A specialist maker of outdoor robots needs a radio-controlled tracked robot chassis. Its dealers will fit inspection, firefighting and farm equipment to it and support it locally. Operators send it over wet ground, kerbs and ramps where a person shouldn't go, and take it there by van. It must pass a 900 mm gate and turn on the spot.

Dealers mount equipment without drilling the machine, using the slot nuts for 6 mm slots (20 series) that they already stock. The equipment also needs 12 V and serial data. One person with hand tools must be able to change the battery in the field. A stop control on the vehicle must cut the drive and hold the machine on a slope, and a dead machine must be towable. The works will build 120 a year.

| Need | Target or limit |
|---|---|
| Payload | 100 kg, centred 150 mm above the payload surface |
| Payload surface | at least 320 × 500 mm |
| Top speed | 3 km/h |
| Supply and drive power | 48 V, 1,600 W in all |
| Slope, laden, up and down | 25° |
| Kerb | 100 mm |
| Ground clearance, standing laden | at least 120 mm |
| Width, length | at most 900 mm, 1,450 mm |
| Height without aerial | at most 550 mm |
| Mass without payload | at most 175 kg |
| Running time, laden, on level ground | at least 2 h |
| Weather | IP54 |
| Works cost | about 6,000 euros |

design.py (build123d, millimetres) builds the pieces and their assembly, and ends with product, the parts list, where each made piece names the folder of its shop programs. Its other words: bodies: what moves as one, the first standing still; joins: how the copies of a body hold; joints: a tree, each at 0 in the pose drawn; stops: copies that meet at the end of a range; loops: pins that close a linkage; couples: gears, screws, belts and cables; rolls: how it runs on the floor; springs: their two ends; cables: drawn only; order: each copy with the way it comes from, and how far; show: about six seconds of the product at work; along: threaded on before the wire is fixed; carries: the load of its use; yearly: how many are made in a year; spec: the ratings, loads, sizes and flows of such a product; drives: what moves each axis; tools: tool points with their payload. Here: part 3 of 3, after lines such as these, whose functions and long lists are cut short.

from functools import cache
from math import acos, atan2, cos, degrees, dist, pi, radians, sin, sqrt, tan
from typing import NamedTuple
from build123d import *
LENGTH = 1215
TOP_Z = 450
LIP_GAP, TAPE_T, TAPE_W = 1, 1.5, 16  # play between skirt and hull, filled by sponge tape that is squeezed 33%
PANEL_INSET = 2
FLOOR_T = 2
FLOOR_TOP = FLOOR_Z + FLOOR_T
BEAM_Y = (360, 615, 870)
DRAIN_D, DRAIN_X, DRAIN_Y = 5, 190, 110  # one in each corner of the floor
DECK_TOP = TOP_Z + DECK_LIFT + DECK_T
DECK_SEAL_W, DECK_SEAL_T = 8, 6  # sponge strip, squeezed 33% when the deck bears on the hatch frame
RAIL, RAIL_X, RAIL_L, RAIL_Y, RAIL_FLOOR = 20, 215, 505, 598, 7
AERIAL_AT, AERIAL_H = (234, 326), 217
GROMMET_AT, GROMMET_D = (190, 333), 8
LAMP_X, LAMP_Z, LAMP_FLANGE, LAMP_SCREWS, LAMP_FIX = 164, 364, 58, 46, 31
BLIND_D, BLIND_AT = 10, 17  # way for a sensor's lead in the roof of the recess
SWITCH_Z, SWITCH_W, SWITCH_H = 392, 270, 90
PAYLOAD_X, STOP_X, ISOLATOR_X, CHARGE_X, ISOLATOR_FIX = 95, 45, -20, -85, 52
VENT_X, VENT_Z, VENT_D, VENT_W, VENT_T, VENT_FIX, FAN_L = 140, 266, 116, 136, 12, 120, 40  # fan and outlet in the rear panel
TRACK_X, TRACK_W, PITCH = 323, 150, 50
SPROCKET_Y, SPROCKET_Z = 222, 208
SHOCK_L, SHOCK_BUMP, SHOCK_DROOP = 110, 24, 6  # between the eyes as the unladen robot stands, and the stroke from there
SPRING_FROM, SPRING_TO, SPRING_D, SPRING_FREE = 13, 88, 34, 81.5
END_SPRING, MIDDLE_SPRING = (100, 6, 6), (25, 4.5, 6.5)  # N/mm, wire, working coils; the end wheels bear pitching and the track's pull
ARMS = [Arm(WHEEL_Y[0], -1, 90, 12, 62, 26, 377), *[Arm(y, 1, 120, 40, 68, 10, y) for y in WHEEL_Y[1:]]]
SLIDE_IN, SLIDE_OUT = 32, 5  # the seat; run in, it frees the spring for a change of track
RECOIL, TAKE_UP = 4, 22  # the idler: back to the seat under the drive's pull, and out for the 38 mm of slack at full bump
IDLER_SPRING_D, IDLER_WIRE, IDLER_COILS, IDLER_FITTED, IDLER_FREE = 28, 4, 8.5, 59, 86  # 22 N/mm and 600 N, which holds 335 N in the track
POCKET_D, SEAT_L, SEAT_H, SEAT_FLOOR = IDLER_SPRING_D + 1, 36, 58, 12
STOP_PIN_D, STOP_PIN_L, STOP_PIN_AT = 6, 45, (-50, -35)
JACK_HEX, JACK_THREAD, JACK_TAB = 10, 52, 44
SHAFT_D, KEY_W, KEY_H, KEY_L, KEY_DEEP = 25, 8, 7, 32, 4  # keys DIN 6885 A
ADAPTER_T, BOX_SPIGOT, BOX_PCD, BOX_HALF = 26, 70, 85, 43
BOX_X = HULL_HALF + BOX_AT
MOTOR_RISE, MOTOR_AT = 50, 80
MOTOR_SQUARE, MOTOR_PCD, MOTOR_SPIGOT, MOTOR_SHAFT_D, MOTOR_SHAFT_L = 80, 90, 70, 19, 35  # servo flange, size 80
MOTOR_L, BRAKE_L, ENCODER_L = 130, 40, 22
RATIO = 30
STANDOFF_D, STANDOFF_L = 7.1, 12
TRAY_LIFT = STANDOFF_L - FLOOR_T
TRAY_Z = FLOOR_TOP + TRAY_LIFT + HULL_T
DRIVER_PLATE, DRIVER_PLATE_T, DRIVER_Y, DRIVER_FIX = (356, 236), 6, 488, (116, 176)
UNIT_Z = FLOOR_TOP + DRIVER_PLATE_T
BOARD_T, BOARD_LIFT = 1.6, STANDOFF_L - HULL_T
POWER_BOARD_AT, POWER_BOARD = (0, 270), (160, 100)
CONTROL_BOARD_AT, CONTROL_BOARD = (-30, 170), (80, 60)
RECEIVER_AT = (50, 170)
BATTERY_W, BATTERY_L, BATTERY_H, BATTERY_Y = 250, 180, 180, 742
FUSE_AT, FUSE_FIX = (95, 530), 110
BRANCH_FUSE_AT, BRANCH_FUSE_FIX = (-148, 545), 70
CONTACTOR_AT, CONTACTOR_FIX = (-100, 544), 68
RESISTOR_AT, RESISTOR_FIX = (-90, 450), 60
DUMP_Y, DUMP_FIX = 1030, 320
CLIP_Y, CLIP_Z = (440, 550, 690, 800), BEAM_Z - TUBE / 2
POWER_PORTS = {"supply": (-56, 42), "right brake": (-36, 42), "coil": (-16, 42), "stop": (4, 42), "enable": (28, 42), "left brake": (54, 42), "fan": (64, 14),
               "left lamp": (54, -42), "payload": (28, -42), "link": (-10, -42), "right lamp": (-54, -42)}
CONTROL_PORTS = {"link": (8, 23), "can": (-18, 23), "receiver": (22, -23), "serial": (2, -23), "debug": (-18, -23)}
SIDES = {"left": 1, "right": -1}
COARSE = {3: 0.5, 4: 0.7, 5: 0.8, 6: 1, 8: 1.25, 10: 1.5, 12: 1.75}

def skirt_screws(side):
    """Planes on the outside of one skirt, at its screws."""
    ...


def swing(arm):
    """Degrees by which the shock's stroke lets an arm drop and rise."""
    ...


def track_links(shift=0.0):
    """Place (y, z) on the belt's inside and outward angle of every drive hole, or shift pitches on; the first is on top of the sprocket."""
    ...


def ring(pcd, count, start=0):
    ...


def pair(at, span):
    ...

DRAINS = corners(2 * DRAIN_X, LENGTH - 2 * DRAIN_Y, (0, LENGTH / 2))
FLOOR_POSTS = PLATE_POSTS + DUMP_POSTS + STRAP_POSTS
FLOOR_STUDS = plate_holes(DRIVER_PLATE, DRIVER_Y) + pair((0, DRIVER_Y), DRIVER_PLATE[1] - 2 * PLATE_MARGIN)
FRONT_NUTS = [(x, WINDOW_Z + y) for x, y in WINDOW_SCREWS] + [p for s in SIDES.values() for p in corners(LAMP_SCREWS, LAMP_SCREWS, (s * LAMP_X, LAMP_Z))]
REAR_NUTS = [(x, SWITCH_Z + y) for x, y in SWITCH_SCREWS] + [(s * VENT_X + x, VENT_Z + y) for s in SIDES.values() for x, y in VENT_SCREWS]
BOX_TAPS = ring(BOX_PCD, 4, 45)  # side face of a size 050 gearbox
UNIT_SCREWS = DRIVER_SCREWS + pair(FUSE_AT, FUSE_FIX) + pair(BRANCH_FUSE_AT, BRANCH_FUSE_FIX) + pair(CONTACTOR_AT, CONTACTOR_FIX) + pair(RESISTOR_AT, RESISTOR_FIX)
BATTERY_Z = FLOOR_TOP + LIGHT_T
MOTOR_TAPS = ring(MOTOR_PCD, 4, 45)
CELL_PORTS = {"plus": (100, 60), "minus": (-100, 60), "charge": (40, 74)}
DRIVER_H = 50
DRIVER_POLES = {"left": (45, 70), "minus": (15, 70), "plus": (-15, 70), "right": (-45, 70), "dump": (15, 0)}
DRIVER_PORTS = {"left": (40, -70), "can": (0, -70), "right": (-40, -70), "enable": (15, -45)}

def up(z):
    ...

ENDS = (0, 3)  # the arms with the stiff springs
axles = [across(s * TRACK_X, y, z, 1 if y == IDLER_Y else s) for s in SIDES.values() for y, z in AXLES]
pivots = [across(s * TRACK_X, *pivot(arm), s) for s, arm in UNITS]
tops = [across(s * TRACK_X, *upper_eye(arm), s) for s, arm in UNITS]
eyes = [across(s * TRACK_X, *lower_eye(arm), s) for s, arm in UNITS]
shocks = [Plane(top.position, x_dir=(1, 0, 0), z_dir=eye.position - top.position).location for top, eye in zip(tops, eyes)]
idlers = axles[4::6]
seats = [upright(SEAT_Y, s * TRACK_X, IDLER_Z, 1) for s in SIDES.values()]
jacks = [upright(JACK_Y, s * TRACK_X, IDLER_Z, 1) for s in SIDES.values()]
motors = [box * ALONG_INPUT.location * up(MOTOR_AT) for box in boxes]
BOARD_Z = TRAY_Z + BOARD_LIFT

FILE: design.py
# ================================================================ the product
def nth(name, index=0, per=1):
    """Names of the index-th set of copies, where each set has per of them."""
    return [f"{name}-{index * per + k + 1}" for k in range(per)]


def put(copies, way=(0, 0, 1), travel=60, **more):
    return {"put": copies, "from": list(way), "travel": travel, **more}


def made(name, material, finish, **more):
    return {name: {"folder": name.lower().replace(" ", "_"), "material": material, "finish": finish, **more}}


def bought(names, what, finish=None, **more):
    return {name: {"bought": what, **({"finish": finish} if finish else {}), **more} for name in names.split(", ")}


def thread(d, start, end, male=False, pitch=None):
    return {"male": male, "d": d, "pitch": pitch or COARSE[d], "from": list(start), "to": list(end)}


BLACK, RED, BRIGHT, ALU, ZINC = "#17181d paint", "#e8203e paint", "stainless steel", "aluminium", "zinc steel"
S235, S355, DC01, RACE, AL6061, AL5052 = "mild steel S235", "structural steel S355", "steel DC01", "bearing steel 100Cr6", "aluminium 6061-T6", "aluminium 5052-H32"
END_SHOCK, SHOCK = (f"coil-over shock absorber, {SHOCK_L + SHOCK_DROOP} mm between 8 mm eyes, {SHOCK_BUMP + SHOCK_DROOP} mm stroke, spring {rate} N/mm, free length {SPRING_FREE} mm"
                    for rate, _, _ in (END_SPRING, MIDDLE_SPRING))
WHEEL_BEARING, DRIVE_BEARING = (f"sealed ball bearing {size}-2RS C3, greased for life" for size in (6203, 6205))
GEARBOX = "right-angle hypoid gearbox 30:1, size 050, 25 mm hollow shaft, input for an 80 mm servo flange, 130 N m"
MOTOR = "brushless motor 48 V 800 W, 3000 rpm, 2.55 N m, 80 mm flange, with Hall sensors, 24 V spring brake 4 N m with hand release that springs back, and 1000-pulse encoder"

pieces = {}
for name in ("Floor", "Left wall", "Right wall", "Front panel", "Rear panel", "Post", "Deck beam", "Middle beam", "Front stringer", "Rear stringer", "Lamp flange", "Lamp hood",
             "Switch panel", "Wall rib", "Frame spacer", "Wheel boss", "Pivot boss"):
    pieces |= made(name, S235, BLACK)
for entry in (
    made("Inner frame plate", S355, BLACK), made("Outer frame plate", S355, BLACK), made("Arm plate", S355, BLACK), made("Front arm plate", S355, BLACK), made("Tow lug", S355, BLACK),
    made("Recess box", DC01, BLACK), made("Battery tray", DC01, BLACK), made("Battery strap", S235, ZINC), made("Cover", DC01, RED),
    made("Battery pad", "foam", "black foam"), made("Deck plate", AL5052, ALU), made("Hatch frame", AL6061, ALU), made("Rail", "aluminium 6063-T6", ALU),
    made("Window frame", AL6061, RED), made("Sensor block", AL6061, BLACK), made("Jack plate", S235, ZINC),
    made("Shaft washer", S235, "blackened steel"),
    made("Pivot bush", "phosphor bronze", "bronze"), made("Pivot sleeve", "stainless steel 303", BRIGHT),
    made("Axle", "steel C45", "blackened steel"), made("Wheel hub", AL6061, BLACK),
    made("Road wheel", "PA6", "#f0f0ea plastic"), made("Carrier roller", "PA6", "#f0f0ea plastic"),
    made("Roller housing", AL6061, BLACK), made("Idler block", AL6061, "black anodised aluminium"), made("Idler spring", "spring steel", "blackened steel"),
    made("Spring seat", S235, ZINC, threads=[thread(12, (0, 0, 0), (0, 0, SEAT_FLOOR))]),
    made("Jack screw", "free-cutting steel 11SMnPb30", ZINC, threads=[thread(12, (0, 0, JACK_HEX + JACK_THREAD), (0, 0, JACK_HEX + 3), True)]),
    made("Sprocket", "steel C45", "blackened steel"), made("Sprocket hub", "steel C45", "blackened steel"), made("Drive shaft", "alloy steel 42CrMo4", "blackened steel"),
    made("Drive housing", AL6061, BLACK), made("Housing gasket", "foam", "black foam"), made("Gearbox adapter", AL6061, ALU),
    made("Board plate", AL5052, ALU), made("Driver plate", AL5052, ALU), made("Power board", "FR4", "green"), made("Control board", "FR4", "green"),
    bought("Track", f"rubber track {TRACK_W} x {PITCH} x {len(track_links())}, steel cords, a forged steel drive bar in each link", "#26272b rubber", material="rubber NR", grams=8700),
    bought("Shock body", SHOCK, BLACK, grams=120), bought("Shock rod", SHOCK, "chrome", grams=80), bought("Shock spring", SHOCK, "blackened steel", material="spring steel", grams=95),
    bought("End shock body", END_SHOCK, BLACK, grams=120), bought("End shock rod", END_SHOCK, "chrome", grams=80),
    bought("End shock spring", END_SHOCK, "blackened steel", material="spring steel", grams=150),
    bought("Gearbox case", GEARBOX, "#5a6f8c paint", grams=2500,
           threads=[thread(8, (x, y, s * BOX_HALF), (x, y, s * (BOX_HALF - 14))) for x, y in BOX_TAPS for s in (1, -1)]
           + [thread(6, (MOTOR_AT, MOTOR_RISE + y, z), (MOTOR_AT - 12, MOTOR_RISE + y, z)) for y, z in MOTOR_TAPS]),
    bought("Gearbox output", GEARBOX, "steel", grams=1100), bought("Gearbox input", GEARBOX, "steel", grams=400),
    bought("Motor stator", MOTOR, BLACK, grams=2200), bought("Motor rotor", MOTOR, "steel", grams=950),
    bought("Motor brake", MOTOR, ZINC, grams=750), bought("Motor encoder", MOTOR, "black plastic", grams=100),
    bought("Wheel bearing inner", WHEEL_BEARING, "steel", material=RACE, grams=22), bought("Wheel bearing outer", WHEEL_BEARING, "steel", material=RACE, grams=43),
    bought("Drive bearing inner", DRIVE_BEARING, "steel", material=RACE, grams=45), bought("Drive bearing outer", DRIVE_BEARING, "steel", material=RACE, grams=85),
    bought("Wheel circlip", "circlip DIN 472 40 x 1.75", "blackened steel", material="spring steel", flexible=True),
    bought("Drive circlip", "circlip DIN 472 52 x 2", "blackened steel", material="spring steel", flexible=True),
    bought("Jack clip", "DIN6799 8", flexible=True), bought("Key", f"parallel key DIN 6885 A {KEY_W} x {KEY_H} x {KEY_L}", "steel", material="steel C45"),
    bought("Lip seal", "shaft seal DIN 3760 40 x 52 x 7 NBR", "black rubber", material="rubber NBR"),
    bought("Grommet", "split cable grommet for an 8 mm hole and a 2 mm cable", "black rubber", material="rubber EPDM"),
    bought("Blind grommet", f"blind grommet for a {BLIND_D} mm hole", "black rubber", material="rubber EPDM"),
    bought("Drain plug", f"blind grommet for a {DRAIN_D} mm hole in {FLOOR_T} mm sheet", "black rubber", material="rubber EPDM"),
    bought("Front seal, Rear seal", "self-adhesive sponge edge trim for 3 mm sheet, 4 mm bead, cut to length", "black foam", material="foam"),
    bought("Skirt seal", f"self-adhesive closed-cell sponge tape {TAPE_W} x {TAPE_T}, cut to length", "black foam", material="foam"),
    bought("Deck seal", f"self-adhesive closed-cell sponge strip {DECK_SEAL_W} x {DECK_SEAL_T}, cut to length", "black foam", material="foam"),
    bought("Cable clip", "self-adhesive cable clip 28 x 28", "black plastic", material="PA6"),
    bought("Rivet nut", "closed-end rivet nut M6, flush head, steel", ZINC, material=S235, threads=[thread(6, (0, 0, -5), (0, 0, -15))]),
    bought("Front nut, Rear nut", "closed-end rivet nut M4, flush head, steel", ZINC, material=S235, threads=[thread(4, (0, 0, -5), (0, 0, -15))]),
    bought("Skirt nut", "closed-end rivet nut M5, flat head, steel", ZINC, material=S235, threads=[thread(5, (0, 0, -5), (0, 0, -15))]),
    bought("Weld nut", "weld nut DIN 929 M12", "steel", material=S235, threads=[thread(12, (0, 0, -1.4), (0, 0, 10))]),
    bought("Floor standoff", "blind self-clinching standoff M5 x 12, steel", ZINC, material=S235, threads=[thread(5, (0, 0, STANDOFF_L), (0, 0, 4))]),
    bought("Floor stud", "STUD M5x16"), bought("Stud nut", "ISO7040 M5"), bought("Stop pin", f"ISO2338 {STOP_PIN_D}x{STOP_PIN_L}"),
    bought("Board standoff", "STANDOFF M3x12"), bought("Board screw", "ISO7380 M3x8", BRIGHT),
    bought("Block screw", "ISO4762 M3x16", BRIGHT), bought("Block nut", "ISO10511 M3"), bought("Unit screw", "ISO4762 M4x10"),
    bought("Window screw, Flange screw, Panel screw, Vent screw, Hub screw", "ISO7380 M4x16", BRIGHT), bought("Lamp screw, Isolator screw", "ISO7380 M4x8", BRIGHT),
    bought("Skirt screw", "ISO7380 M5x16", "blackened steel"), bought("Plate screw, Strap screw, Resistor screw", "ISO4762 M5x8"),
    *[bought(name, f"button head sealing screw M6x{length}, O-ring under the head", BRIGHT, material="stainless steel 304", threads=[thread(6, (0, 0, 0), (0, 0, -length), True)])
      for name, length in (("Rail screw", 20), ("Deck screw", 25))], bought("Motor screw", "ISO4762 M6x20"),
    bought("Shaft screw", "ISO4762 M8x16", "blackened steel"), bought("Sprocket screw, Adapter screw", "ISO4762 M8x25", "blackened steel"),
    bought("Housing screw", "ISO4762 M8x30", "blackened steel"), bought("Eye bolt", "ISO4762 M8x40"), bought("Shock bolt, Clamp bolt", "ISO4762 M8x60"),
    bought("Axle screw", "ISO10642 M8x25", "blackened steel"), bought("Pivot bolt", "ISO4017 M10x65"), bought("Frame bolt", "ISO4762 M12x40", "blackened steel"),
    bought("Shock nut, Eye nut, Clamp nut", "ISO7040 M8"), bought("Pivot nut", "ISO7040 M10"),
    bought("Lamp", "LED lamp 12 V 5 W, sealed, aluminium body", ALU, material=AL6061, grams=70, threads=[thread(4, (x, y, 0), (x, y, -10)) for x, y in ring(LAMP_FIX, 2)]),
    bought("Aerial", "whip antenna 2.4 GHz on a magnet base", "blackened steel", material=S235, grams=45),
    bought("Battery", "lithium battery pack 48 V 30 Ah with protection board (BMS), thermistor, fused charging port and two handles", "#2456a8 plastic", grams=11000),
    bought("Motor driver", "dual brushless motor driver 48 V 2 x 50 A, CAN, Hall and encoder inputs, 24 V safe-torque-off input, brake chopper set to 57 V", ALU, grams=1200),
    bought("Brake resistor", "brake resistor 3 ohm 500 W, aluminium housed, with thermal switch", ALU, material=AL6061, grams=950),
    bought("Fan", "filter fan 24 V 5 W, 55 m3/h, IP54, with finger guard", "black plastic", material="ABS", grams=400),
    bought("Outlet filter", "outlet filter for a 120 mm filter fan, IP54", "black plastic", material="ABS", grams=120),
    bought("Receiver", "radio receiver 2.4 GHz, 9 channels, 5 V, with failsafe", "black plastic", grams=20),
    bought("Main fuse", "ANL fuse 80 A 80 V in its holder", "black plastic", grams=130),
    bought("Branch fuse", "blade fuse 5 A 58 V in its holder", "black plastic", grams=25),
    bought("Contactor", "DC contactor 48 V 100 A, coil 24 V 4 W", "black plastic", grams=230),
    bought("Precharge resistor", "precharge resistor 100 ohm 50 W, aluminium housed", "brass", grams=35),
    bought("Isolator", "battery isolator switch 48 V 100 A", "red plastic", grams=170, threads=[thread(4, (x, y, 0), (x, y, -10)) for x, y in ring(ISOLATOR_FIX, 2)]),
    bought("Stop button", "emergency stop switch 22 mm, latching, normally closed, 24 V 5 A", "red plastic", grams=60, threads=[thread(22, (0, 0, 0), (0, 0, -16), True, 1)]),
    bought("Charge socket", "circular charging socket 22 mm, 60 V 10 A, with cap", "black plastic", grams=35, threads=[thread(22, (0, 0, 0), (0, 0, -14), True, 1)]),
    bought("Payload socket", "circular socket 22 mm, 6 poles, 12 V and serial data, with cap", "black plastic", grams=35, threads=[thread(22, (0, 0, 0), (0, 0, -14), True, 1)]),
    bought("Panel nut", "panel nut M22 x 1", ZINC, grams=6, threads=[thread(22, (0, 0, 0), (0, 0, 4), False, 1)]),
):
    pieces |= entry

# ---------------------------------------------------------------- hull and its fittings
WALLS = ["Left wall-1", "Right wall-1"]
BEAMS = ["Deck beam-1", "Middle beam-1", "Deck beam-2"]
joins = [[wall, other, "weld"] for wall in WALLS for other in ("Floor-1", "Front panel-1", "Rear panel-1")]
joins += [["Floor-1", other, "weld"] for other in ("Front panel-1", "Rear panel-1", "Battery tray-1")] + [["Recess box-1", "Front panel-1", "weld"]]
joins += [[lug, "Rear panel-1", "weld"] for lug in nth("Tow lug", 0, 2)]
joins += [[f"Post-{k + 1}", other, "weld"] for k in range(6) for other in (WALLS[k // 3], BEAMS[k % 3])]
joins += [[f"{name} stringer-{n}", beam, "weld"] for name, ends in (("Front", BEAMS[:2]), ("Rear", BEAMS[1:])) for n in (1, 2) for beam in ends]
joins += [[nut, tube, "crimp"] for nut, tube in zip(nth("Rivet nut", 0, 8), 2 * BEAMS[::2] + [f"{name} stringer-{n}" for n in (1, 2) for name in ("Front", "Rear")])]
joins += [[f"Wall rib-{k + 1}", other, "weld"] for k in range(10) for other in (WALLS[k // 5], "Floor-1")]
joins += [[f"Weld nut-{k + 1}", f"Wall rib-{k // 3 * 5 + k % 3 + 3}", "weld"] for k in range(6)]
joins += [[f"Skirt nut-{k + 1}", WALLS[k // 4], "crimp"] for k in range(8)]
joins += [[nut, f"{end} panel-1", "crimp"] for end, count in (("Front", len(FRONT_NUTS)), ("Rear", len(REAR_NUTS))) for nut in nth(f"{end} nut", 0, count)]
# A standoff or stud holds by the sheet that flows into the groove under its head, not by interference; drawn as a plain shank
CLINCHED = nth("Floor standoff", 0, len(FLOOR_POSTS)) + nth("Floor stud", 0, len(FLOOR_STUDS))
joins += [[post, "Floor-1", "press"] for post in CLINCHED] + [[post, "Board plate-1", "press"] for post in nth("Board standoff", 0, 8)]
joins += [[f"Lamp hood-{n}", f"Lamp flange-{n}", "weld"] for n in (1, 2)]
joins += [[f"Cable clip-{k + 1}", f"{('Front', 'Rear')[k % 4 // 2]} stringer-{k // 4 + 1}", "glue"] for k in range(8)]
joins += [["Aerial-1", "Cover-1", "magnet"], ["Receiver-1", "Board plate-1", "glue"], ["Grommet-1", "Cover-1", "snap"],
          *[[bedded, "Cover-1", "glue"] for bedded in ("Hatch frame-1", "Rail-1", "Rail-2")],  # in polyurethane sealant, which closes the cover's screw holes
          ["Front seal-1", "Front panel-1", "glue"], ["Rear seal-1", "Rear panel-1", "glue"], *[[pad, "Battery strap-1", "glue"] for pad in nth("Battery pad", 0, 2)],
          *[[plug, "Floor-1", "snap"] for plug in nth("Drain plug", 0, len(DRAINS))],
          ["Deck seal-1", "Cover-1", "glue"], ["Blind grommet-1", "Recess box-1", "snap"], *[[tape, wall, "glue"] for tape, wall in zip(nth("Skirt seal", 0, 2), WALLS)]]
FRONT, REAR, DOWN = (0, -1, 0), (0, 1, 0), (0, 0, -1)
SKIRTS = skirt_screws(1) + skirt_screws(-1)
order = [put(["Floor-1"]), put(CLINCHED, DOWN, 20), put(["Battery tray-1"])]
for n, s in enumerate(SIDES.values()):
    order += [{"group": f"wall {n + 1}", "steps": [put([WALLS[n]]), put(nth("Wall rib", n, 5), (-s, 0, 0)), put(nth("Weld nut", n, 3), (-s, 0, 0))]}, put([f"@wall {n + 1}"], (s, 0, 0))]
order += [put(["Front panel-1"], FRONT), put(["Recess box-1"], REAR), put(["Rear panel-1"], REAR), put(nth("Tow lug", 0, 2), REAR), put(nth("Post", 0, 6)), put(BEAMS),
          put(nth("Front stringer", 0, 2) + nth("Rear stringer", 0, 2)), put(nth("Rivet nut", 0, 8)), put(nth("Front nut", 0, len(FRONT_NUTS)), FRONT, 30),
          put(nth("Rear nut", 0, len(REAR_NUTS)), REAR, 30), *[put([f"Skirt nut-{k + 1}"], plane.z_dir, 30) for k, plane in enumerate(SKIRTS)],
          {"put": ["Driver plate-1"], "path": [[0, 0, 70], [0, 560, 0], [0, 0, 260]]}, put(nth("Stud nut", 0, len(FLOOR_STUDS)), travel=20)]

# ---------------------------------------------------------------- running gear and drives
bodies, joints, loops, stops, springs, couples, drive_list = {"hull": ["Floor-1"]}, [], [], [], [], [], []


def hinge(name, on, at, axis=(1, 0, 0), **more):
    return {"name": name, "type": "hinge", "on": on, "moves": name, "at": list(at), "axis": list(axis), **more}


def bearing(kind, k):
    return [f"{kind} bearing inner-{k + 1}", f"{kind} bearing outer-{k + 1}"]


def wheels_of(a):
    side, k = divmod(a, 6)
    return nth("Carrier roller", side, 2) if k == 5 else nth("Road wheel", 5 * side + k, 2)


def mouth(a):
    return tuple(round(v) for v in Plane(axles[a]).z_dir)

def fit_axle(a, name, carrier, seat):
    """Body, joint and joins of one live axle; returns the steps that put it into its seat."""
    bodies[name] = nth("Axle", a) + wheels_of(a) + nth("Hub screw", a, 6) + [c for part in ("Wheel bearing inner", "Wheel hub", "Axle screw") for c in nth(part, a, 2)]
    bodies[carrier] += nth("Wheel bearing outer", a, 2) + nth("Wheel circlip", a)
    joints.append(hinge(name, carrier, axles[a].position))
    joins.extend([inner, f"Axle-{a + 1}", "press"] for inner in nth("Wheel bearing inner", a, 2))
    joins.append([f"Wheel circlip-{a + 1}", seat, "snap"])
    out, back = mouth(a), (-mouth(a)[0], 0, 0)
    return [{"group": f"{name} axle", "steps": [put(nth("Axle", a)), put(bearing("Wheel", 2 * a), out), put(bearing("Wheel", 2 * a + 1), back)]},
            put([f"@{name} axle"], out, 80), put(nth("Wheel circlip", a), out, 40)]


def fit_wheels(a):
    steps = []
    for k, way in enumerate((mouth(a), (-mouth(a)[0], 0, 0))):
        h = 2 * a + k
        steps += [{"group": f"wheel {h + 1}", "steps": [put([wheels_of(a)[k]]), put(nth("Wheel hub", h), way), put(nth("Hub screw", h, 3), way, 25)]},
                  put([f"@wheel {h + 1}"], way), put(nth("Axle screw", h), way, 30)]
    return steps


for n, (side, s) in enumerate(SIDES.items()):
    out, back = (s, 0, 0), (-s, 0, 0)
    inner_plate, outer_plate = f"Inner frame plate-{n + 1}", f"Outer frame plate-{n + 1}"
    joins += [[spacer, inner_plate, "weld"] for spacer in nth("Frame spacer", n, 3)]
    frame = [put([inner_plate]), put(nth("Frame spacer", n, 3), back)]
    for k, sizes in enumerate(ARMS):
        u, a, outward = 4 * n + k, 6 * n + k, (-sizes.way, 0, 0)
        arm, shock, rod = (f"{side} {part} {k + 1}" for part in ("arm", "shock", "rod"))
        plates = nth("Arm plate", 3 * n + k - 1, 2) if k else nth("Front arm plate", n, 2)
        bushes, boss, hub = nth("Pivot bush", u, 2), f"Wheel boss-{u + 1}", f"Pivot boss-{u + 1}"
        *damper, coil = (f"{'End shock' if k in ENDS else 'Shock'} {part}-{2 * n + k // 2 + 1}" for part in ("body", "rod", "spring"))
        line = (tops[u].position - eyes[u].position).normalized()
        bodies |= {arm: plates + bushes + [boss, hub, f"Eye bolt-{u + 1}", f"Eye nut-{u + 1}"], shock: damper[:1], rod: damper[1:]}
        # The ground lifts the arm against the spring; the shock's stroke ends its swing both ways.
        joints += [hinge(arm, "hull", pivots[u].position, (sizes.way, 0, 0), range=swing(sizes), holds_by="load"), hinge(shock, "hull", tops[u].position),
                   {"name": rod, "type": "slide", "on": shock, "moves": rod, "at": list(eyes[u].position), "axis": list(line), "range": [-SHOCK_DROOP, SHOCK_BUMP]}]
        loops.append({"between": [rod, arm], "at": list(eyes[u].position), "axis": [1, 0, 0]})
        stops += [{"joint": arm, "at": end, "between": damper} for end in swing(sizes)]
        springs.append({"copy": coil, "from": [shock, list((shocks[u] * up(SPRING_FROM)).position)], "to": [rod, list((shocks[u] * up(SPRING_TO)).position)]})
        joins += [[plate, tube, "weld"] for plate in plates for tube in (boss, hub)] + [[bush, hub, "press"] for bush in bushes]
        frame += [{"group": arm, "steps": [put(plates[:1]), put([boss, hub], outward), put(plates[1:], outward), put(bushes[:1], out, 30), put(bushes[1:], back, 30),
                                           put(nth("Pivot sleeve", u), out), *fit_axle(a, f"{side} wheel {k + 1}", arm, boss),
                                           put(damper + [coil], line), put(nth("Eye bolt", u), out), put(nth("Eye nut", u), back, 20)]}, put([f"@{arm}"], out)]

    slide, setting, jack = (f"{side} {part}" for part in ("idler slide", "spring seat", "jack screw"))
    block, stop_pin, seat, coil, screw = (f"{part}-{n + 1}" for part in ("Idler block", "Stop pin", "Spring seat", "Idler spring", "Jack screw"))
    turn, clamp_bolt = 360 / COARSE[12], f"Clamp bolt-{2 * n + 1}"
    bodies |= {setting: [seat] + nth("Clamp bolt", n, 2) + nth("Clamp nut", n, 2), slide: [block, stop_pin], jack: [screw] + nth("Jack clip", n)}
    # The seat is set until the idler block stands 4 mm off it, and clamped; the track's tension holds the block against the spring.
    joints += [hinge(jack, "hull", jacks[n].position, FRONT, range=[-SLIDE_IN * turn, SLIDE_OUT * turn]),
               {"name": setting, "type": "slide", "on": "hull", "moves": setting, "at": list(seats[n].position), "axis": list(REAR), "range": [-SLIDE_IN, SLIDE_OUT],
                "holds_by": [clamp_bolt, outer_plate]},
               {"name": slide, "type": "slide", "on": setting, "moves": slide, "at": list(idlers[n].position), "axis": list(REAR), "range": [-RECOIL, TAKE_UP], "holds_by": "load"}]
    couples.append({"follows": setting, "drive": jack, "ratio": 1 / turn, "between": [seat, screw]})
    stops += [{"joint": setting, "at": end, "between": [clamp_bolt, outer_plate]} for end in (-SLIDE_IN, SLIDE_OUT)]
    stops += [{"joint": slide, "at": -RECOIL, "between": [block, seat]}, {"joint": slide, "at": TAKE_UP, "between": [stop_pin, outer_plate]}]
    springs.append({"copy": coil, "from": [setting, list((seats[n] * up(SEAT_FLOOR)).position)], "to": [slide, list((seats[n] * up(SEAT_FLOOR + IDLER_FITTED)).position)]})
    joins += [[f"Jack clip-{n + 1}", screw, "snap"], [stop_pin, block, "press"]]
    # The tensioner goes in with its seat run in, so that the spring lies free.
    frame += [{"group": f"{side} idler", "steps": [put([block]), put([stop_pin], out), *fit_axle(6 * n + 4, f"{side} idler", slide, block), put([coil], FRONT), put([seat], FRONT),
                                                   put([screw], FRONT), put(nth("Jack plate", n), FRONT, 20), put(nth("Jack clip", n), (1, 0, 0), 20)]}, put([f"@{side} idler"], out),
              {"group": f"{side} roller", "steps": [put(nth("Roller housing", n)), *fit_axle(6 * n + 5, f"{side} roller", "hull", f"Roller housing-{n + 1}")]}, put([f"@{side} roller"], out),
              put([outer_plate], out), put(nth("Pivot bolt", n, 4) + nth("Shock bolt", n, 4) + nth("Clamp bolt", n, 2), out, 70),
              put(nth("Pivot nut", n, 4) + nth("Shock nut", n, 4) + nth("Clamp nut", n, 2), back, 20)]
    for a in range(6 * n, 6 * n + 6):
        frame += fit_wheels(a)
    order += [{"group": f"{side} frame", "steps": frame}, put([f"@{side} frame"], out, 150)]
    order.append(put(nth("Frame bolt", n, 3), out, 200))

    sprocket, motor = f"{side} sprocket", f"{side} motor"
    shaft, housing, output, pinion, rotor, stator = (f"{part}-{n + 1}" for part in ("Drive shaft", "Drive housing", "Gearbox output", "Gearbox input", "Motor rotor", "Motor stator"))
    bodies |= {sprocket: [shaft, output] + [c for part, per in (("Sprocket", 1), ("Sprocket hub", 1), ("Sprocket screw", 6), ("Key", 2), ("Shaft washer", 1), ("Shaft screw", 1),
                                                                ("Drive bearing inner", 2)) for c in nth(part, n, per)], motor: [rotor, pinion]}
    joints += [hinge(sprocket, "hull", (s * TRACK_X, SPROCKET_Y, SPROCKET_Z)), hinge(motor, "hull", motors[n].position, REAR)]
    couples.append({"follows": motor, "drive": sprocket, "ratio": RATIO, "between": [pinion, output], "unit": True})
    couples += [{"follows": f"{side} {part}", "drive": sprocket, "between": [wheels_of(6 * n + k)[n], f"Sprocket-{n + 1}"], "belt": f"Track-{n + 1}"}
                for k, part in enumerate(("wheel 1", "wheel 2", "wheel 3", "wheel 4", "idler", "roller"))]
    # Rated: 2.55 N m x 30 x 0.9. Peak: the driver's current limit holds it to the gearbox's rating. 100 rpm gives 3 km/h.
    drive_list.append({"joint": sprocket, "by": [stator, rotor], "rated": 69, "peak": 130, "speed": 600, "brake": True})
    joins += [[inner, shaft, "press"] for inner in nth("Drive bearing inner", n, 2)]
    joins += [[f"Drive circlip-{n + 1}", housing, "snap"], [f"Lip seal-{n + 1}", housing, "press"]]
    order += [{"group": f"{side} gearbox", "steps": [put([f"Gearbox case-{n + 1}", output, pinion]), put(nth("Gearbox adapter", n), out), put(nth("Adapter screw", n, 4), out, 40)]},
              {"put": [f"@{side} gearbox"], "path": [[-30 * s, 0, 0], [0, 0, 340]]},
              {"group": f"{side} axle box", "steps": [put([housing]),
                                                      {"group": f"{side} shaft", "steps": [put([shaft]), put(bearing("Drive", 2 * n), back, 130), put(bearing("Drive", 2 * n + 1), out, 80),
                                                                                           put(nth("Key", n, 2), REAR, 20)]},
                                                      put([f"@{side} shaft"], out, 200), put(nth("Drive circlip", n), out, 70), put(nth("Lip seal", n), out), put(nth("Housing gasket", n), back, 130)]},
              put([f"@{side} axle box"], out, 300), put(nth("Housing screw", n, 8), out), put(nth("Sprocket hub", n), out), put(nth("Shaft washer", n), out), put(nth("Shaft screw", n), out),
              put(nth("Sprocket", n), out, 100), put(nth("Sprocket screw", n, 6), out),
              {"put": [stator, rotor] + nth("Motor brake", n) + nth("Motor encoder", n), "path": [[0, 45, 0], [-s * BOX_X, 0, 0], [0, -220, 0], [0, 0, 280]]},
              {"put": nth("Motor screw", n, 4), "path": [[0, 215, 0], [0, 0, 300]]}]
    order.append({"put": nth("Track", n), "in_place": "wound"})

# ---------------------------------------------------------------- fittings, electrics and cover
order += [put(nth("Drain plug", 0, len(DRAINS)), DOWN, 20), put(["Blind grommet-1"], travel=20), put(["Sensor block-1"], FRONT), put(nth("Block screw", 0, 6), FRONT), put(nth("Block nut", 0, 6), REAR, 20), put(["Window frame-1"], FRONT), put(nth("Window screw", 0, 8), FRONT)]
for n in range(2):
    order += [{"group": f"lamp {n + 1}", "steps": [put(nth("Lamp flange", n)), put(nth("Lamp hood", n), FRONT), put(nth("Lamp", n), REAR), put(nth("Lamp screw", n, 2), FRONT)]},
              put([f"@lamp {n + 1}"], FRONT), put(nth("Flange screw", n, 4), FRONT)]
order += [{"group": "switches", "steps": [put(["Switch panel-1"]), put(["Stop button-1", "Charge socket-1", "Payload socket-1"], REAR), put(nth("Panel nut", 0, 3), FRONT), put(["Isolator-1"], FRONT),
                                          put(nth("Isolator screw", 0, 2), REAR)]}, put(["@switches"], REAR), put(nth("Panel screw", 0, 6), REAR),
          put(["Outlet filter-1", "Fan-1"], REAR), put(nth("Vent screw", 0, 8), REAR),
          {"group": "controls", "steps": [put(["Board plate-1"]), put(nth("Board standoff", 0, 8), DOWN, 20), put(["Power board-1", "Control board-1", "Receiver-1"]), put(nth("Board screw", 0, 8))]},
          put(["@controls"], travel=320), put(nth("Plate screw", 0, 4), travel=320), put(["Brake resistor-1"], travel=320), put(nth("Resistor screw", 0, 2), travel=320),
          put(["Motor driver-1", "Main fuse-1", "Branch fuse-1", "Contactor-1", "Precharge resistor-1"], travel=320), put(nth("Unit screw", 0, len(UNIT_SCREWS)), travel=320),
          *[{"put": nth("Cable clip", n, 4), "path": [[0, 0, -10], [-70 * s, 0, 0], [0, 0, 120]]} for n, s in enumerate(SIDES.values())],
          put(["Skirt seal-1"], (1, 0, 0), 20), put(["Skirt seal-2"], (-1, 0, 0), 20), put(["Front seal-1", "Rear seal-1"]), put(["Cover-1"], travel=130), put(["Grommet-1"])]
order += [put([f"Skirt screw-{k + 1}"], plane.z_dir, 20) for k, plane in enumerate(SKIRTS)]
order += [put(nth("Rail", 0, 2) + ["Hatch frame-1"]), put(nth("Rail screw", 0, 4)), put(["Aerial-1"]), put(["Deck seal-1"]),
          # the battery goes in last, through the rear hatch, as it does in service
          put(["Battery-1"], travel=340), {"group": "strap", "steps": [put(["Battery strap-1"]), put(nth("Battery pad", 0, 2), DOWN, 200)]}, put(["@strap"], travel=340),
          put(nth("Strap screw", 0, 2), travel=340), put(["Deck plate-1"]), put(nth("Deck screw", 0, 4))]


# ---------------------------------------------------------------- harness
def lead(d, finish, *route):
    """A cable along straight runs, with every corner bent at 3.4 diameters."""
    route = [Vector(p) for p in route]
    ways = [(b - a).normalized() for a, b in zip(route, route[1:])]
    through = [(route[0], ways[0])]
    for corner, before, after in zip(route[1:], ways, ways[1:]):
        run = 3.4 * d * tan(radians(before.get_angle(after)) / 2)
        through += [(corner - before * run, before), (corner + after * run, after)]
    return {"d": d, "finish": finish, "through": [["hull", list(p), list(way)] for p, way in through + [(route[-1], ways[-1])]]}


def socket(at, offset, z):
    return at[0] + offset[0], at[1] + offset[1], z


def arch(d, finish, start, z, end, *between):
    """Up from one socket to height z, across, and down into the other."""
    return lead(d, finish, start, (*start[:2], z), *between, (*end[:2], z), end)


power = {name: socket(POWER_BOARD_AT, p, BOARD_Z + BOARD_T) for name, p in POWER_PORTS.items()}
control = {name: socket(CONTROL_BOARD_AT, p, BOARD_Z + BOARD_T) for name, p in CONTROL_PORTS.items()}
pole = {name: socket((0, DRIVER_Y), p, UNIT_Z + DRIVER_H) for name, p in DRIVER_POLES.items()}
port = {name: socket((0, DRIVER_Y), p, UNIT_Z + DRIVER_H) for name, p in DRIVER_PORTS.items()}
cell = {name: socket((0, BATTERY_Y), p, BATTERY_Z + BATTERY_H + 10) for name, p in CELL_PORTS.items()}
fuse_out, fuse_in = [(*p, UNIT_Z + 34) for p in pair(FUSE_AT, 62)]
contact_out, contact_in = [(*p, UNIT_Z + 70) for p in pair(CONTACTOR_AT, 28)]
branch_out, branch_in = [(*p, UNIT_Z + 22) for p in pair(BRANCH_FUSE_AT, 40)]
precharge_in, precharge_out = [(*p, UNIT_Z + 22) for p in pair(RESISTOR_AT, 34)]
supply_precharge, supply_plus, supply_minus = (socket(power["supply"], (dx, 0), power["supply"][2]) for dx in (-4, 0, 4))
PANEL_Y, STUD_Z, LOOM_Z = LENGTH - PANEL_INSET, UNIT_Z + 64, CLIP_Z - 10
PLUS, MINUS, SIGNAL = "red rubber", "black rubber", "grey plastic"


def lane(x, *stations):
    """Points on a line through the clips under the stringers: power on the left, signals on the right."""
    return [(x, y, LOOM_Z) for y in stations]


def to_panel(d, finish, start, run, x, deep):
    """Up from a socket, along a lane, and into the back of a part of the switch panel that reaches so deep."""
    return lead(d, finish, start, (*start[:2], LOOM_Z), *run, (-x, PANEL_Y - 110, SWITCH_Z), (-x, PANEL_Y - deep, SWITCH_Z))


# Rails:  48 V, battery, 80 A fuse (42 A rated, 80 A peak, 10 mm2): isolator, contactor, motor driver; ahead of the contactor, through the 5 A branch fuse: power board.
#         24 V 1.6 A, power board: fan (0.2 A); through the stop button: contactor coil (0.2 A), precharge relay and both brakes (0.5 A each), each on a MOSFET, and the driver's enable.
#         12 V 3.3 A, power board: both lamps (0.4 A each) on a MOSFET, and 1 A at the payload socket.   5 V 1 A, power board: control board (3.3 V) and receiver.
# Each motor: its driver channel by the 3 x 4 mm2 phase cable; Hall sensors and encoder: the driver's input by the 12-core cable; brake: power board by a 2-core cable.
# The relay charges the driver through the precharge resistor for two seconds before the contactor closes. Above 57 V the driver's chopper feeds the brake resistor.
# The stop button breaks the 24 V: the driver's gates lose their enable, contactor and relay drop, and the brakes close.
# The control board commands the driver by CAN and stops it when the radio fails; its serial port lies at the payload socket.
cables = [
    arch(7, PLUS, cell["plus"], 382, fuse_in),
    to_panel(7, PLUS, fuse_out, lane(RAIL_X, 590, 930), ISOLATOR_X - 16, 46),
    to_panel(7, PLUS, contact_in, lane(RAIL_X - 10, 620, 900), ISOLATOR_X + 16, 46),
    arch(7, PLUS, contact_out, 275, pole["plus"]),
    arch(7, MINUS, cell["minus"], 382, pole["minus"]),
    arch(6, MINUS, pole["dump"], LOOM_Z, (DUMP_FIX / 2 - 20, DUMP_Y + 20, FLOOR_TOP + TRAY_LIFT + 30), *lane(RAIL_X + 10, 480, 990)),
    lead(2.5, PLUS, socket(contact_in, (-8, 0), STUD_Z), (*branch_in[:2], STUD_Z), branch_in),
    arch(2.5, PLUS, branch_out, 250, supply_plus, (-110, 495, 250), (-110, 400, 250)),
    arch(2.5, PLUS, supply_precharge, 215, precharge_in),
    lead(2.5, PLUS, precharge_out, (*precharge_out[:2], STUD_Z), socket(contact_out, (0, -8), STUD_Z)),
    lead(2.5, MINUS, socket(pole["minus"], (0, -8), UNIT_Z + 45), (pole["minus"][0], 525, UNIT_Z + 45), (-20, 480, 225), (-20, 380, 225), (*supply_minus[:2], 225), supply_minus),
    lead(5, MINUS, (-CHARGE_X, PANEL_Y - 21, SWITCH_Z), (-CHARGE_X, 1140, SWITCH_Z), (60, 1080, 375), (*cell["charge"][:2], 375), cell["charge"]),
    to_panel(4, SIGNAL, power["stop"], lane(11 - RAIL_X, 410, 900), STOP_X, 42),
    to_panel(4, MINUS, power["payload"], lane(-4 - RAIL_X, 370, 960), PAYLOAD_X - 4, 21),
    to_panel(4, SIGNAL, control["serial"], lane(-11 - RAIL_X, 350, 980), PAYLOAD_X + 4, 21),
    lead(4, MINUS, power["fan"], (*power["fan"][:2], LOOM_Z), *lane(4 - RAIL_X, 385, 910), (-VENT_X, 1110, VENT_Z), (-VENT_X, PANEL_Y - FAN_L, VENT_Z)),
    arch(4, SIGNAL, socket(CONTACTOR_AT, (18, 0), STUD_Z), 262, power["coil"], (-70, 500, 262), (-60, 400, 262)),
    arch(4, SIGNAL, power["enable"], 235, port["enable"]),
    arch(5, SIGNAL, power["link"], 215, control["link"]),
    arch(4, SIGNAL, control["can"], 280, port["can"], (-26, 260, 280), (-26, 360, 280)),
    arch(4, SIGNAL, control["receiver"], 205, socket(RECEIVER_AT, (0, -18), TRAY_Z + 18)),
    # coaxial lead, with a service loop so that the cover lifts before it is unplugged; it leaves beside the deck's corner
    lead(1.8, MINUS, socket(RECEIVER_AT, (0, 18), TRAY_Z + 18), socket(RECEIVER_AT, (0, 18), 395), (130, 90, 395), (260, 200, 395), (*GROMMET_AT, 395),
         (*GROMMET_AT, TOP_Z + 7.5), socket(GROMMET_AT, (10, -2), TOP_Z + 7.5), socket(GROMMET_AT, (22, -5), TOP_Z + 1.5), socket(AERIAL_AT, (-14, 1), TOP_Z + 1.5)),
]
for (side, s), motor in zip(SIDES.items(), motors):
    plug = lambda out, along: tuple((motor * Pos(out, 0, along)).position)
    phases = plug(MOTOR_SQUARE / 2 + 18, MOTOR_L - 30)
    cables += [arch(10, "orange rubber", pole[side], 372, phases, (s * 60, phases[1], 372)),
               arch(6, SIGNAL, port[side], 326, plug(41, MOTOR_L + BRAKE_L + ENCODER_L / 2)),
               arch(4, MINUS, power[f"{side} brake"], 345, plug(50, MOTOR_L + BRAKE_L / 2), (s * 110, 430, 345)),
               lead(4, MINUS, power[f"{side} lamp"], (*power[f"{side} lamp"][:2], 335), (s * LAMP_X, 90, LAMP_Z), (s * LAMP_X, PANEL_INSET + 30, LAMP_Z))]


def driving(angle, bump, seconds):
    lifts = {f"{side} arm {k + 1}": int(swing(arm)[1]) * (k == bump) for side in SIDES for k, arm in enumerate(ARMS)}
    return {"move": {f"{side} sprocket": angle for side in SIDES} | lifts, "seconds": seconds, "steady": bump is not None}


product = {
    "name": "Tracked robot chassis",
    "yearly": 120,
    "pieces": pieces,
    "bodies": bodies,
    "joins": joins,
    "joints": joints,
    "loops": loops,
    "stops": stops,
    "springs": springs,
    "couples": couples,
    "drives": drive_list,
    "rolls": {"along": list(FRONT), "wheels": [[f"{side} wheel {k + 1}", wheels_of(6 * n + k)[0]] for n, side in enumerate(SIDES) for k in (0, 3)], "driven_by": "left wheel 1"},
    "tools": [{"on": "Deck plate-1", "at": [0, BEAM_Y[1], DECK_TOP], "payload_kg": 100}],
    "carries": [{"on": ["Deck plate-1"], "newtons": 1000}],
    "cables": cables,
    "order": order,
    "show": [{"light": True, "seconds": 0.4}, *[driving(120 * (k + 1), k, 0.6) for k in range(5)], driving(0, None, 2.6)],
    "spec": {"grams": 145000, "size": [1309, 2 * TRACK_X + TRACK_W, TOP_Z + AERIAL_H], "volts": 48, "watts": 1600,
             "loads": [{"joint": drive["joint"], "newton_metres": drive["peak"]} for drive in drive_list]},
}
